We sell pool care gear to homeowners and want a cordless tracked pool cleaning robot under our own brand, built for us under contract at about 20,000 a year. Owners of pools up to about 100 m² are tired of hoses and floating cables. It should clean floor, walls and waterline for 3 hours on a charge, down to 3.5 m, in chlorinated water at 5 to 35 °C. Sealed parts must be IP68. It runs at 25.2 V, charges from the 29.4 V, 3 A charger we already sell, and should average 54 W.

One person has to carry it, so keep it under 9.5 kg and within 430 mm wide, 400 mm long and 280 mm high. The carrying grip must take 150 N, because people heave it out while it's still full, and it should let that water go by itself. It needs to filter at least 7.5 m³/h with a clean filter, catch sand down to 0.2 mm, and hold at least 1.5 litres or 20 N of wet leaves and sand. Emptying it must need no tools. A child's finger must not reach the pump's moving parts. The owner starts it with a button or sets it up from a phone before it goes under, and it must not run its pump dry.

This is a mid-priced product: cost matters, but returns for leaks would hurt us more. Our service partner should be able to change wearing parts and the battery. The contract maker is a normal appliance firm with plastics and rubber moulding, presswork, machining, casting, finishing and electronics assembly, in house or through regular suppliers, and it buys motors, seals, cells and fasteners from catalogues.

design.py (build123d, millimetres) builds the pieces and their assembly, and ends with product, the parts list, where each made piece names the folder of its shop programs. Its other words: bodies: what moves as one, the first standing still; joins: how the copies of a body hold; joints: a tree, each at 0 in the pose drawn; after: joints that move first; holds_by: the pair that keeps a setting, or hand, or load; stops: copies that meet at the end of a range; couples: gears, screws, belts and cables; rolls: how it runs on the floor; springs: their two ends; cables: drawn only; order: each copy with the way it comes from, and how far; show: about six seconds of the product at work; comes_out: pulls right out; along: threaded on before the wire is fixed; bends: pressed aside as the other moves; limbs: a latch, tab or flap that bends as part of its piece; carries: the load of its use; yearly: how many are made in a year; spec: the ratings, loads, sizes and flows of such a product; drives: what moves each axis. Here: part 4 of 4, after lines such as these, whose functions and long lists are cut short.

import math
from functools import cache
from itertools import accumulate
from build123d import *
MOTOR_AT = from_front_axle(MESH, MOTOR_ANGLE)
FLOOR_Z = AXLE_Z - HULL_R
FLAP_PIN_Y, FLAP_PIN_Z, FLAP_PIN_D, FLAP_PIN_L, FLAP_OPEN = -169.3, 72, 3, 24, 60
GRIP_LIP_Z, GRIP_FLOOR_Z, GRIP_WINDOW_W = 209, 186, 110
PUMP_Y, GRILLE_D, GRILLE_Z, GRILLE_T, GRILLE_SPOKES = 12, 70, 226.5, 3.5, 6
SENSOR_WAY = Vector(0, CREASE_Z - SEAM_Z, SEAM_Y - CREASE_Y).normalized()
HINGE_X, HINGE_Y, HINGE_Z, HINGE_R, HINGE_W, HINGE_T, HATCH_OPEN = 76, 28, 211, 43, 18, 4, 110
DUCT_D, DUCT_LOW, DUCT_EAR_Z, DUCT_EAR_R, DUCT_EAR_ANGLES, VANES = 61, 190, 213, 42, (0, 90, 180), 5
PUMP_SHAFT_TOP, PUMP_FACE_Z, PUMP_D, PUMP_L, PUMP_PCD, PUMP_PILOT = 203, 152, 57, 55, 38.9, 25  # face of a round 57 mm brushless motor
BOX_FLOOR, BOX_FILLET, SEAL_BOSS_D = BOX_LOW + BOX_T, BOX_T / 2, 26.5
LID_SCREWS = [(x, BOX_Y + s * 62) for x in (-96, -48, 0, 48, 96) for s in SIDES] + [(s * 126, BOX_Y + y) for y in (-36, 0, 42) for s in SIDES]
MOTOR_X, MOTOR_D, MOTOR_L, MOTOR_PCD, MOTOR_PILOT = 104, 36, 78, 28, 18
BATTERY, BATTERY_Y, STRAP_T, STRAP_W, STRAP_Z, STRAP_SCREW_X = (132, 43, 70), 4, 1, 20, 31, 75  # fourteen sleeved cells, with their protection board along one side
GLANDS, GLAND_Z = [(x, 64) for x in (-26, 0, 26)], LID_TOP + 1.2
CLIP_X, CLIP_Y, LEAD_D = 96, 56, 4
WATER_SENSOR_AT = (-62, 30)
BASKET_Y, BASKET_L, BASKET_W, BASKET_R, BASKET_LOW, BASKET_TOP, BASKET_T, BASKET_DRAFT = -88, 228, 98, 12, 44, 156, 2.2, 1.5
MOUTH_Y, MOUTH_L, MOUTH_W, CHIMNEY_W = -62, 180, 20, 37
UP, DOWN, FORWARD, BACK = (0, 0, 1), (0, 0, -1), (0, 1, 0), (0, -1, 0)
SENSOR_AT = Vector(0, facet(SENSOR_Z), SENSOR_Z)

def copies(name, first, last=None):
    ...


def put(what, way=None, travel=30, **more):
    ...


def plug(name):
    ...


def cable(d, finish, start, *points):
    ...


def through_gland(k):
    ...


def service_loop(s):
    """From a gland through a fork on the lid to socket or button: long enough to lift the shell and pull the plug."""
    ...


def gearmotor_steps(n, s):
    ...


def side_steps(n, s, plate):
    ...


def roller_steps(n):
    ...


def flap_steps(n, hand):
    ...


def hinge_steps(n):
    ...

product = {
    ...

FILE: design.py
    # Rails: VBAT 25.2 V (29.4 V at most), 4 A, from the battery through the board's fuse and main switch (a MOSFET); 3.3 V, 0.5 A, from the board's step-down converter.
    # Charger 29.4 V 3 A: socket, gland, the board's blocking diode (the pins are dead when unplugged), main switch (which the charger closes), battery.
    # Each gearmotor (0.35 A; held to 0.7 A, 1.3 N m, in a jam): its own H-bridge on VBAT and its Hall encoder on 3.3 V, by one six-core lead.
    # Pump motor (1.9 A, 2.5 A peak): the three-phase bridge on VBAT by a three-core lead; its Hall sensors on 3.3 V by a five-core lead.
    # Start button: latches, and holds the main switch closed; let out, it cuts both rails and so all three bridges, whatever the processor does. There is no brake or fan.
    # Infrared sensor: an input of the processor, through a gland. Water sensor: starts the run, and holds the pump's bridge in reset while it is dry.
    "cables": [
        cable(4, "red plastic", plug("battery"), ((56, 0, 112), (1, 0, 0)), ((90, 0, 108), (1, 0, 0)), ((105, 15, 106), FORWARD), ((90, 30, 106), (-1, 0, 0)), ((60, 22, 105), (-1, -0.4, 0)), ((44, 16, BOX_FLOOR + BATTERY[2]), DOWN)),
        cable(3.5, "blue plastic", plug("pump"), ((PUMP_D / 2 - 0.3, PUMP_Y + 4, 104), (-1, 0, 0))),
        cable(2.5, "grey plastic", plug("halls"), ((21, PUMP_Y + 19, 104), (-0.7, -0.7, 0))),
        cable(4, "white plastic", plug("left motor"), ((40, 75, 92), (-1, 0, 0)), ((-60, 75, 90), (-1, 0, 0)), ((-78, 57, 88), BACK), ((-60, 39, 86), (1, 0, 0)), ((-26, 42, 82), (1, 0.1, -0.3)), ((-12, 48, 66), DOWN),
              ((MOTOR_L - MOTOR_X, *MOTOR_AT), (-1, 0, 0))),
        cable(4, "white plastic", plug("right motor"), ((70, 62, 84), (-1, -0.2, 0)), ((8, 64, 82), (-1, 0, 0)), ((-6, 60, 67), DOWN), ((10, 54, 53), (1, -0.1, 0)), ((MOTOR_X - MOTOR_L, *MOTOR_AT), (1, 0, 0))),
        cable(LEAD_D, "black rubber", plug("charger"), ((22, 73, 104), (-1, 0, 0)), ((-8, 70, 104), (-1, -0.1, 0)), *through_gland(0), *service_loop(-1)),
        cable(LEAD_D, "black rubber", plug("button"), ((52, 52, 112), (1, 0, -0.5)), ((66, 58, 98), DOWN), ((48, 66, 90), (-1, 0, 0.2)), ((27, 65, 110), UP), *through_gland(2), *service_loop(1)),
        cable(LEAD_D, "black rubber", plug("sensor"), ((36, 57, 108), (-1, 0, 0)), ((16, 61, 108), (-1, 0.2, 0)), *through_gland(1), ((-4, 79, 181), (-0.3, 1, 0)), ((-28, 104, 170), (-0.7, 0.7, -0.3)), ((-42, 128, 160), FORWARD),
              ((-20, 146, 154), (1, 0, -0.1)), ((2, 128, 149), (0, -1, -0.2)), ((0, 106, 128), DOWN), (SENSOR_AT - SENSOR_WAY * 26, SENSOR_WAY)),
        cable(2.5, "grey plastic", plug("water"), ((58, 46, 114), (-1, 0, 0)), ((0, 48, 118), (-1, 0, 0)), ((-46, 42, 112), (-1, -0.5, 0)), ((*WATER_SENSOR_AT, GLAND_Z - 14), UP)),
    ],
    "order": [  # the leads are plugged in before the lid and the shell go on; they have no steps
        put("Tub-1"), *roller_steps(1), *roller_steps(2), *roller_steps(3), put(copies("Fork screw", 1, 6), UP, 15), put("Scraper-1", DOWN, 15), put("Inlet seal-1", UP, 60),
        *flap_steps(1, "left"), *flap_steps(2, "right"), put("Brush support-1", DOWN, 80), put(copies("Support screw", 1, 2), UP, 18),
        {"group": "motor box", "steps": [
            put("Motor box-1"), put("Desiccant-1", UP, 110), *gearmotor_steps(1, -1), *gearmotor_steps(2, 1),
            put("Battery-1", UP, 110), put("Battery pad-1", UP, 40), put("Battery strap-1", UP, 100), put(copies("Strap screw", 1, 2), UP, 15), put("Box gasket-1", UP, 10),
            {"group": "lid", "steps": [
                put("Box lid-1"), put(copies("Gland washer", 1, 4), UP, 6), put([*copies("Cable gland", 1, 3), "Water sensor-1"], UP, 20), put(copies("Gland nut", 1, 4), DOWN, 25),
                {"group": "pump motor", "steps": [
                    put("Seal housing-1"), put("Shaft seal-3", DOWN, 35), put("Shaft seal-4", DOWN, 28), put(["Pump motor-1", "Pump motor shaft-1"], DOWN, 55),
                    put("Pump plate-1", UP, 55), put(copies("Pump motor screw, thread lock", 1, 4), UP, 15), put("Housing O-ring-1", UP, 36)]},
                put("@pump motor", DOWN, 90), put(copies("Pump plate screw", 1, 4), DOWN, 15), put("Main board-1", DOWN, 20), put(copies("Board screw", 1, 4), DOWN, 15)]},
            put("@lid", UP, 40), put(copies("Lid screw", 1, len(LID_SCREWS)), UP, 18), put("Impeller-1", UP, 20), put("Impeller screw, thread lock-1", UP, 14), put(copies("Float", 1, 2), UP, 20)]},
        put("@motor box", UP, 110), put(copies("Box screw", 1, 4), DOWN, 18),
        {"group": "top", "steps": [
            put("Shell-1"), put("Top panel-1", UP, 12), put(["Left trim-1", "Right trim-1"], UP, 12), put("Guide ring-1", DOWN, 140), put(copies("Guide ring screw", 1, 3), DOWN, 15),
            put("Outlet grille-1", UP, 10), put("Grille screw-1", UP, 14), put(["Charging socket-1", "Start button-1"], UP, 30), put(copies("Panel nut", 1, 2), DOWN, 22),
            *hinge_steps(1), *hinge_steps(2), put(copies("Bracket screw", 1, 4), DOWN, 15),
            put("Grip pocket-1", DOWN, 130), put(copies("Grip screw", 1, 4), DOWN, 18), put("Infrared sensor-1", SENSOR_WAY, 32), put("Panel nut-3", -SENSOR_WAY, 25),
            {"group": "hatch", "steps": [put("Hatch-1"), put("Hatch inset-1", UP, 12), put("Hatch trim-1", UP, 12)]},
            put("@hatch", (0, -0.4, 1), 120), put(copies("Arm screw", 1, 4), DOWN, 15), put("Hatch catch-1", (0, 1, -0.6), 30), put(copies("Catch screw", 1, 2), DOWN, 15)]},
        {"group": "basket", "steps": [
            put("Filter basket-1"), put("Long filter mesh-1", FORWARD, 8), put("Long filter mesh-2", BACK, 8), put("End filter mesh-1", (1, 0, 0), 8), put("End filter mesh-2", (-1, 0, 0), 8), put("Inlet leaf-1", UP, 90), put("Leaf bar-1", UP, 90),
            {"group": "basket lid", "steps": [put("Basket lid-1"), put("Lid filter mesh-1", DOWN, 12)]}, put("@basket lid", UP, 30)]},
        put("@basket", UP, 130), put("@top", UP, 150),
        *side_steps(1, -1, "Left side plate-1"), *side_steps(2, 1, "Right side plate-1"),
        {"group": "cap", "steps": [put("Charging cap-1"), put("Cap washer-1", DOWN, 18)]}, put("@cap", UP, 20),
    ],
    "show": [
        {"move": {"roll": 300, "impeller": 2160}, "seconds": 2, "steady": True},
        {"move": {"roll": 0, "impeller": 4320}, "seconds": 1.5, "steady": True},
        {"move": {"left flap": FLAP_OPEN, "right flap": FLAP_OPEN, "hatch": HATCH_OPEN}, "seconds": 1},
        {"move": {"basket": 120}, "seconds": 0.8},
        {"move": {"basket": 0}, "seconds": 0.6},
        {"move": {"left flap": 0, "right flap": 0, "hatch": 0}, "seconds": 0.8},
    ],
    "spec": {"size": [385, 355, 250], "grams": 8300, "volts": 25.2, "watts": 54, "ip": 68, "run_hours": 3, "depth_m": 3.5, "celsius": [5, 35],
             "flows": [  # mouth to basket, and hull to outlet; between them the water passes the mesh, which is drawn as sheet
                 {"of": "water", "in": [0, MOUTH_Y, FLOOR_Z + 5], "out": [0, BASKET_Y, 120], "open": {"inlet leaf": 70}, "shut": {"inlet leaf": 0}, "bore": 15},
                 {"of": "water", "in": [0, PUMP_Y - 20, DUCT_LOW + 1], "out": [25, PUMP_Y, GRILLE_Z - 1], "bore": 8}],
             "loads": [{"on": "Shell-1", "newtons": 150, "way": list(UP), "at": [0, 140, GRIP_LIP_Z + 3]}]},
}
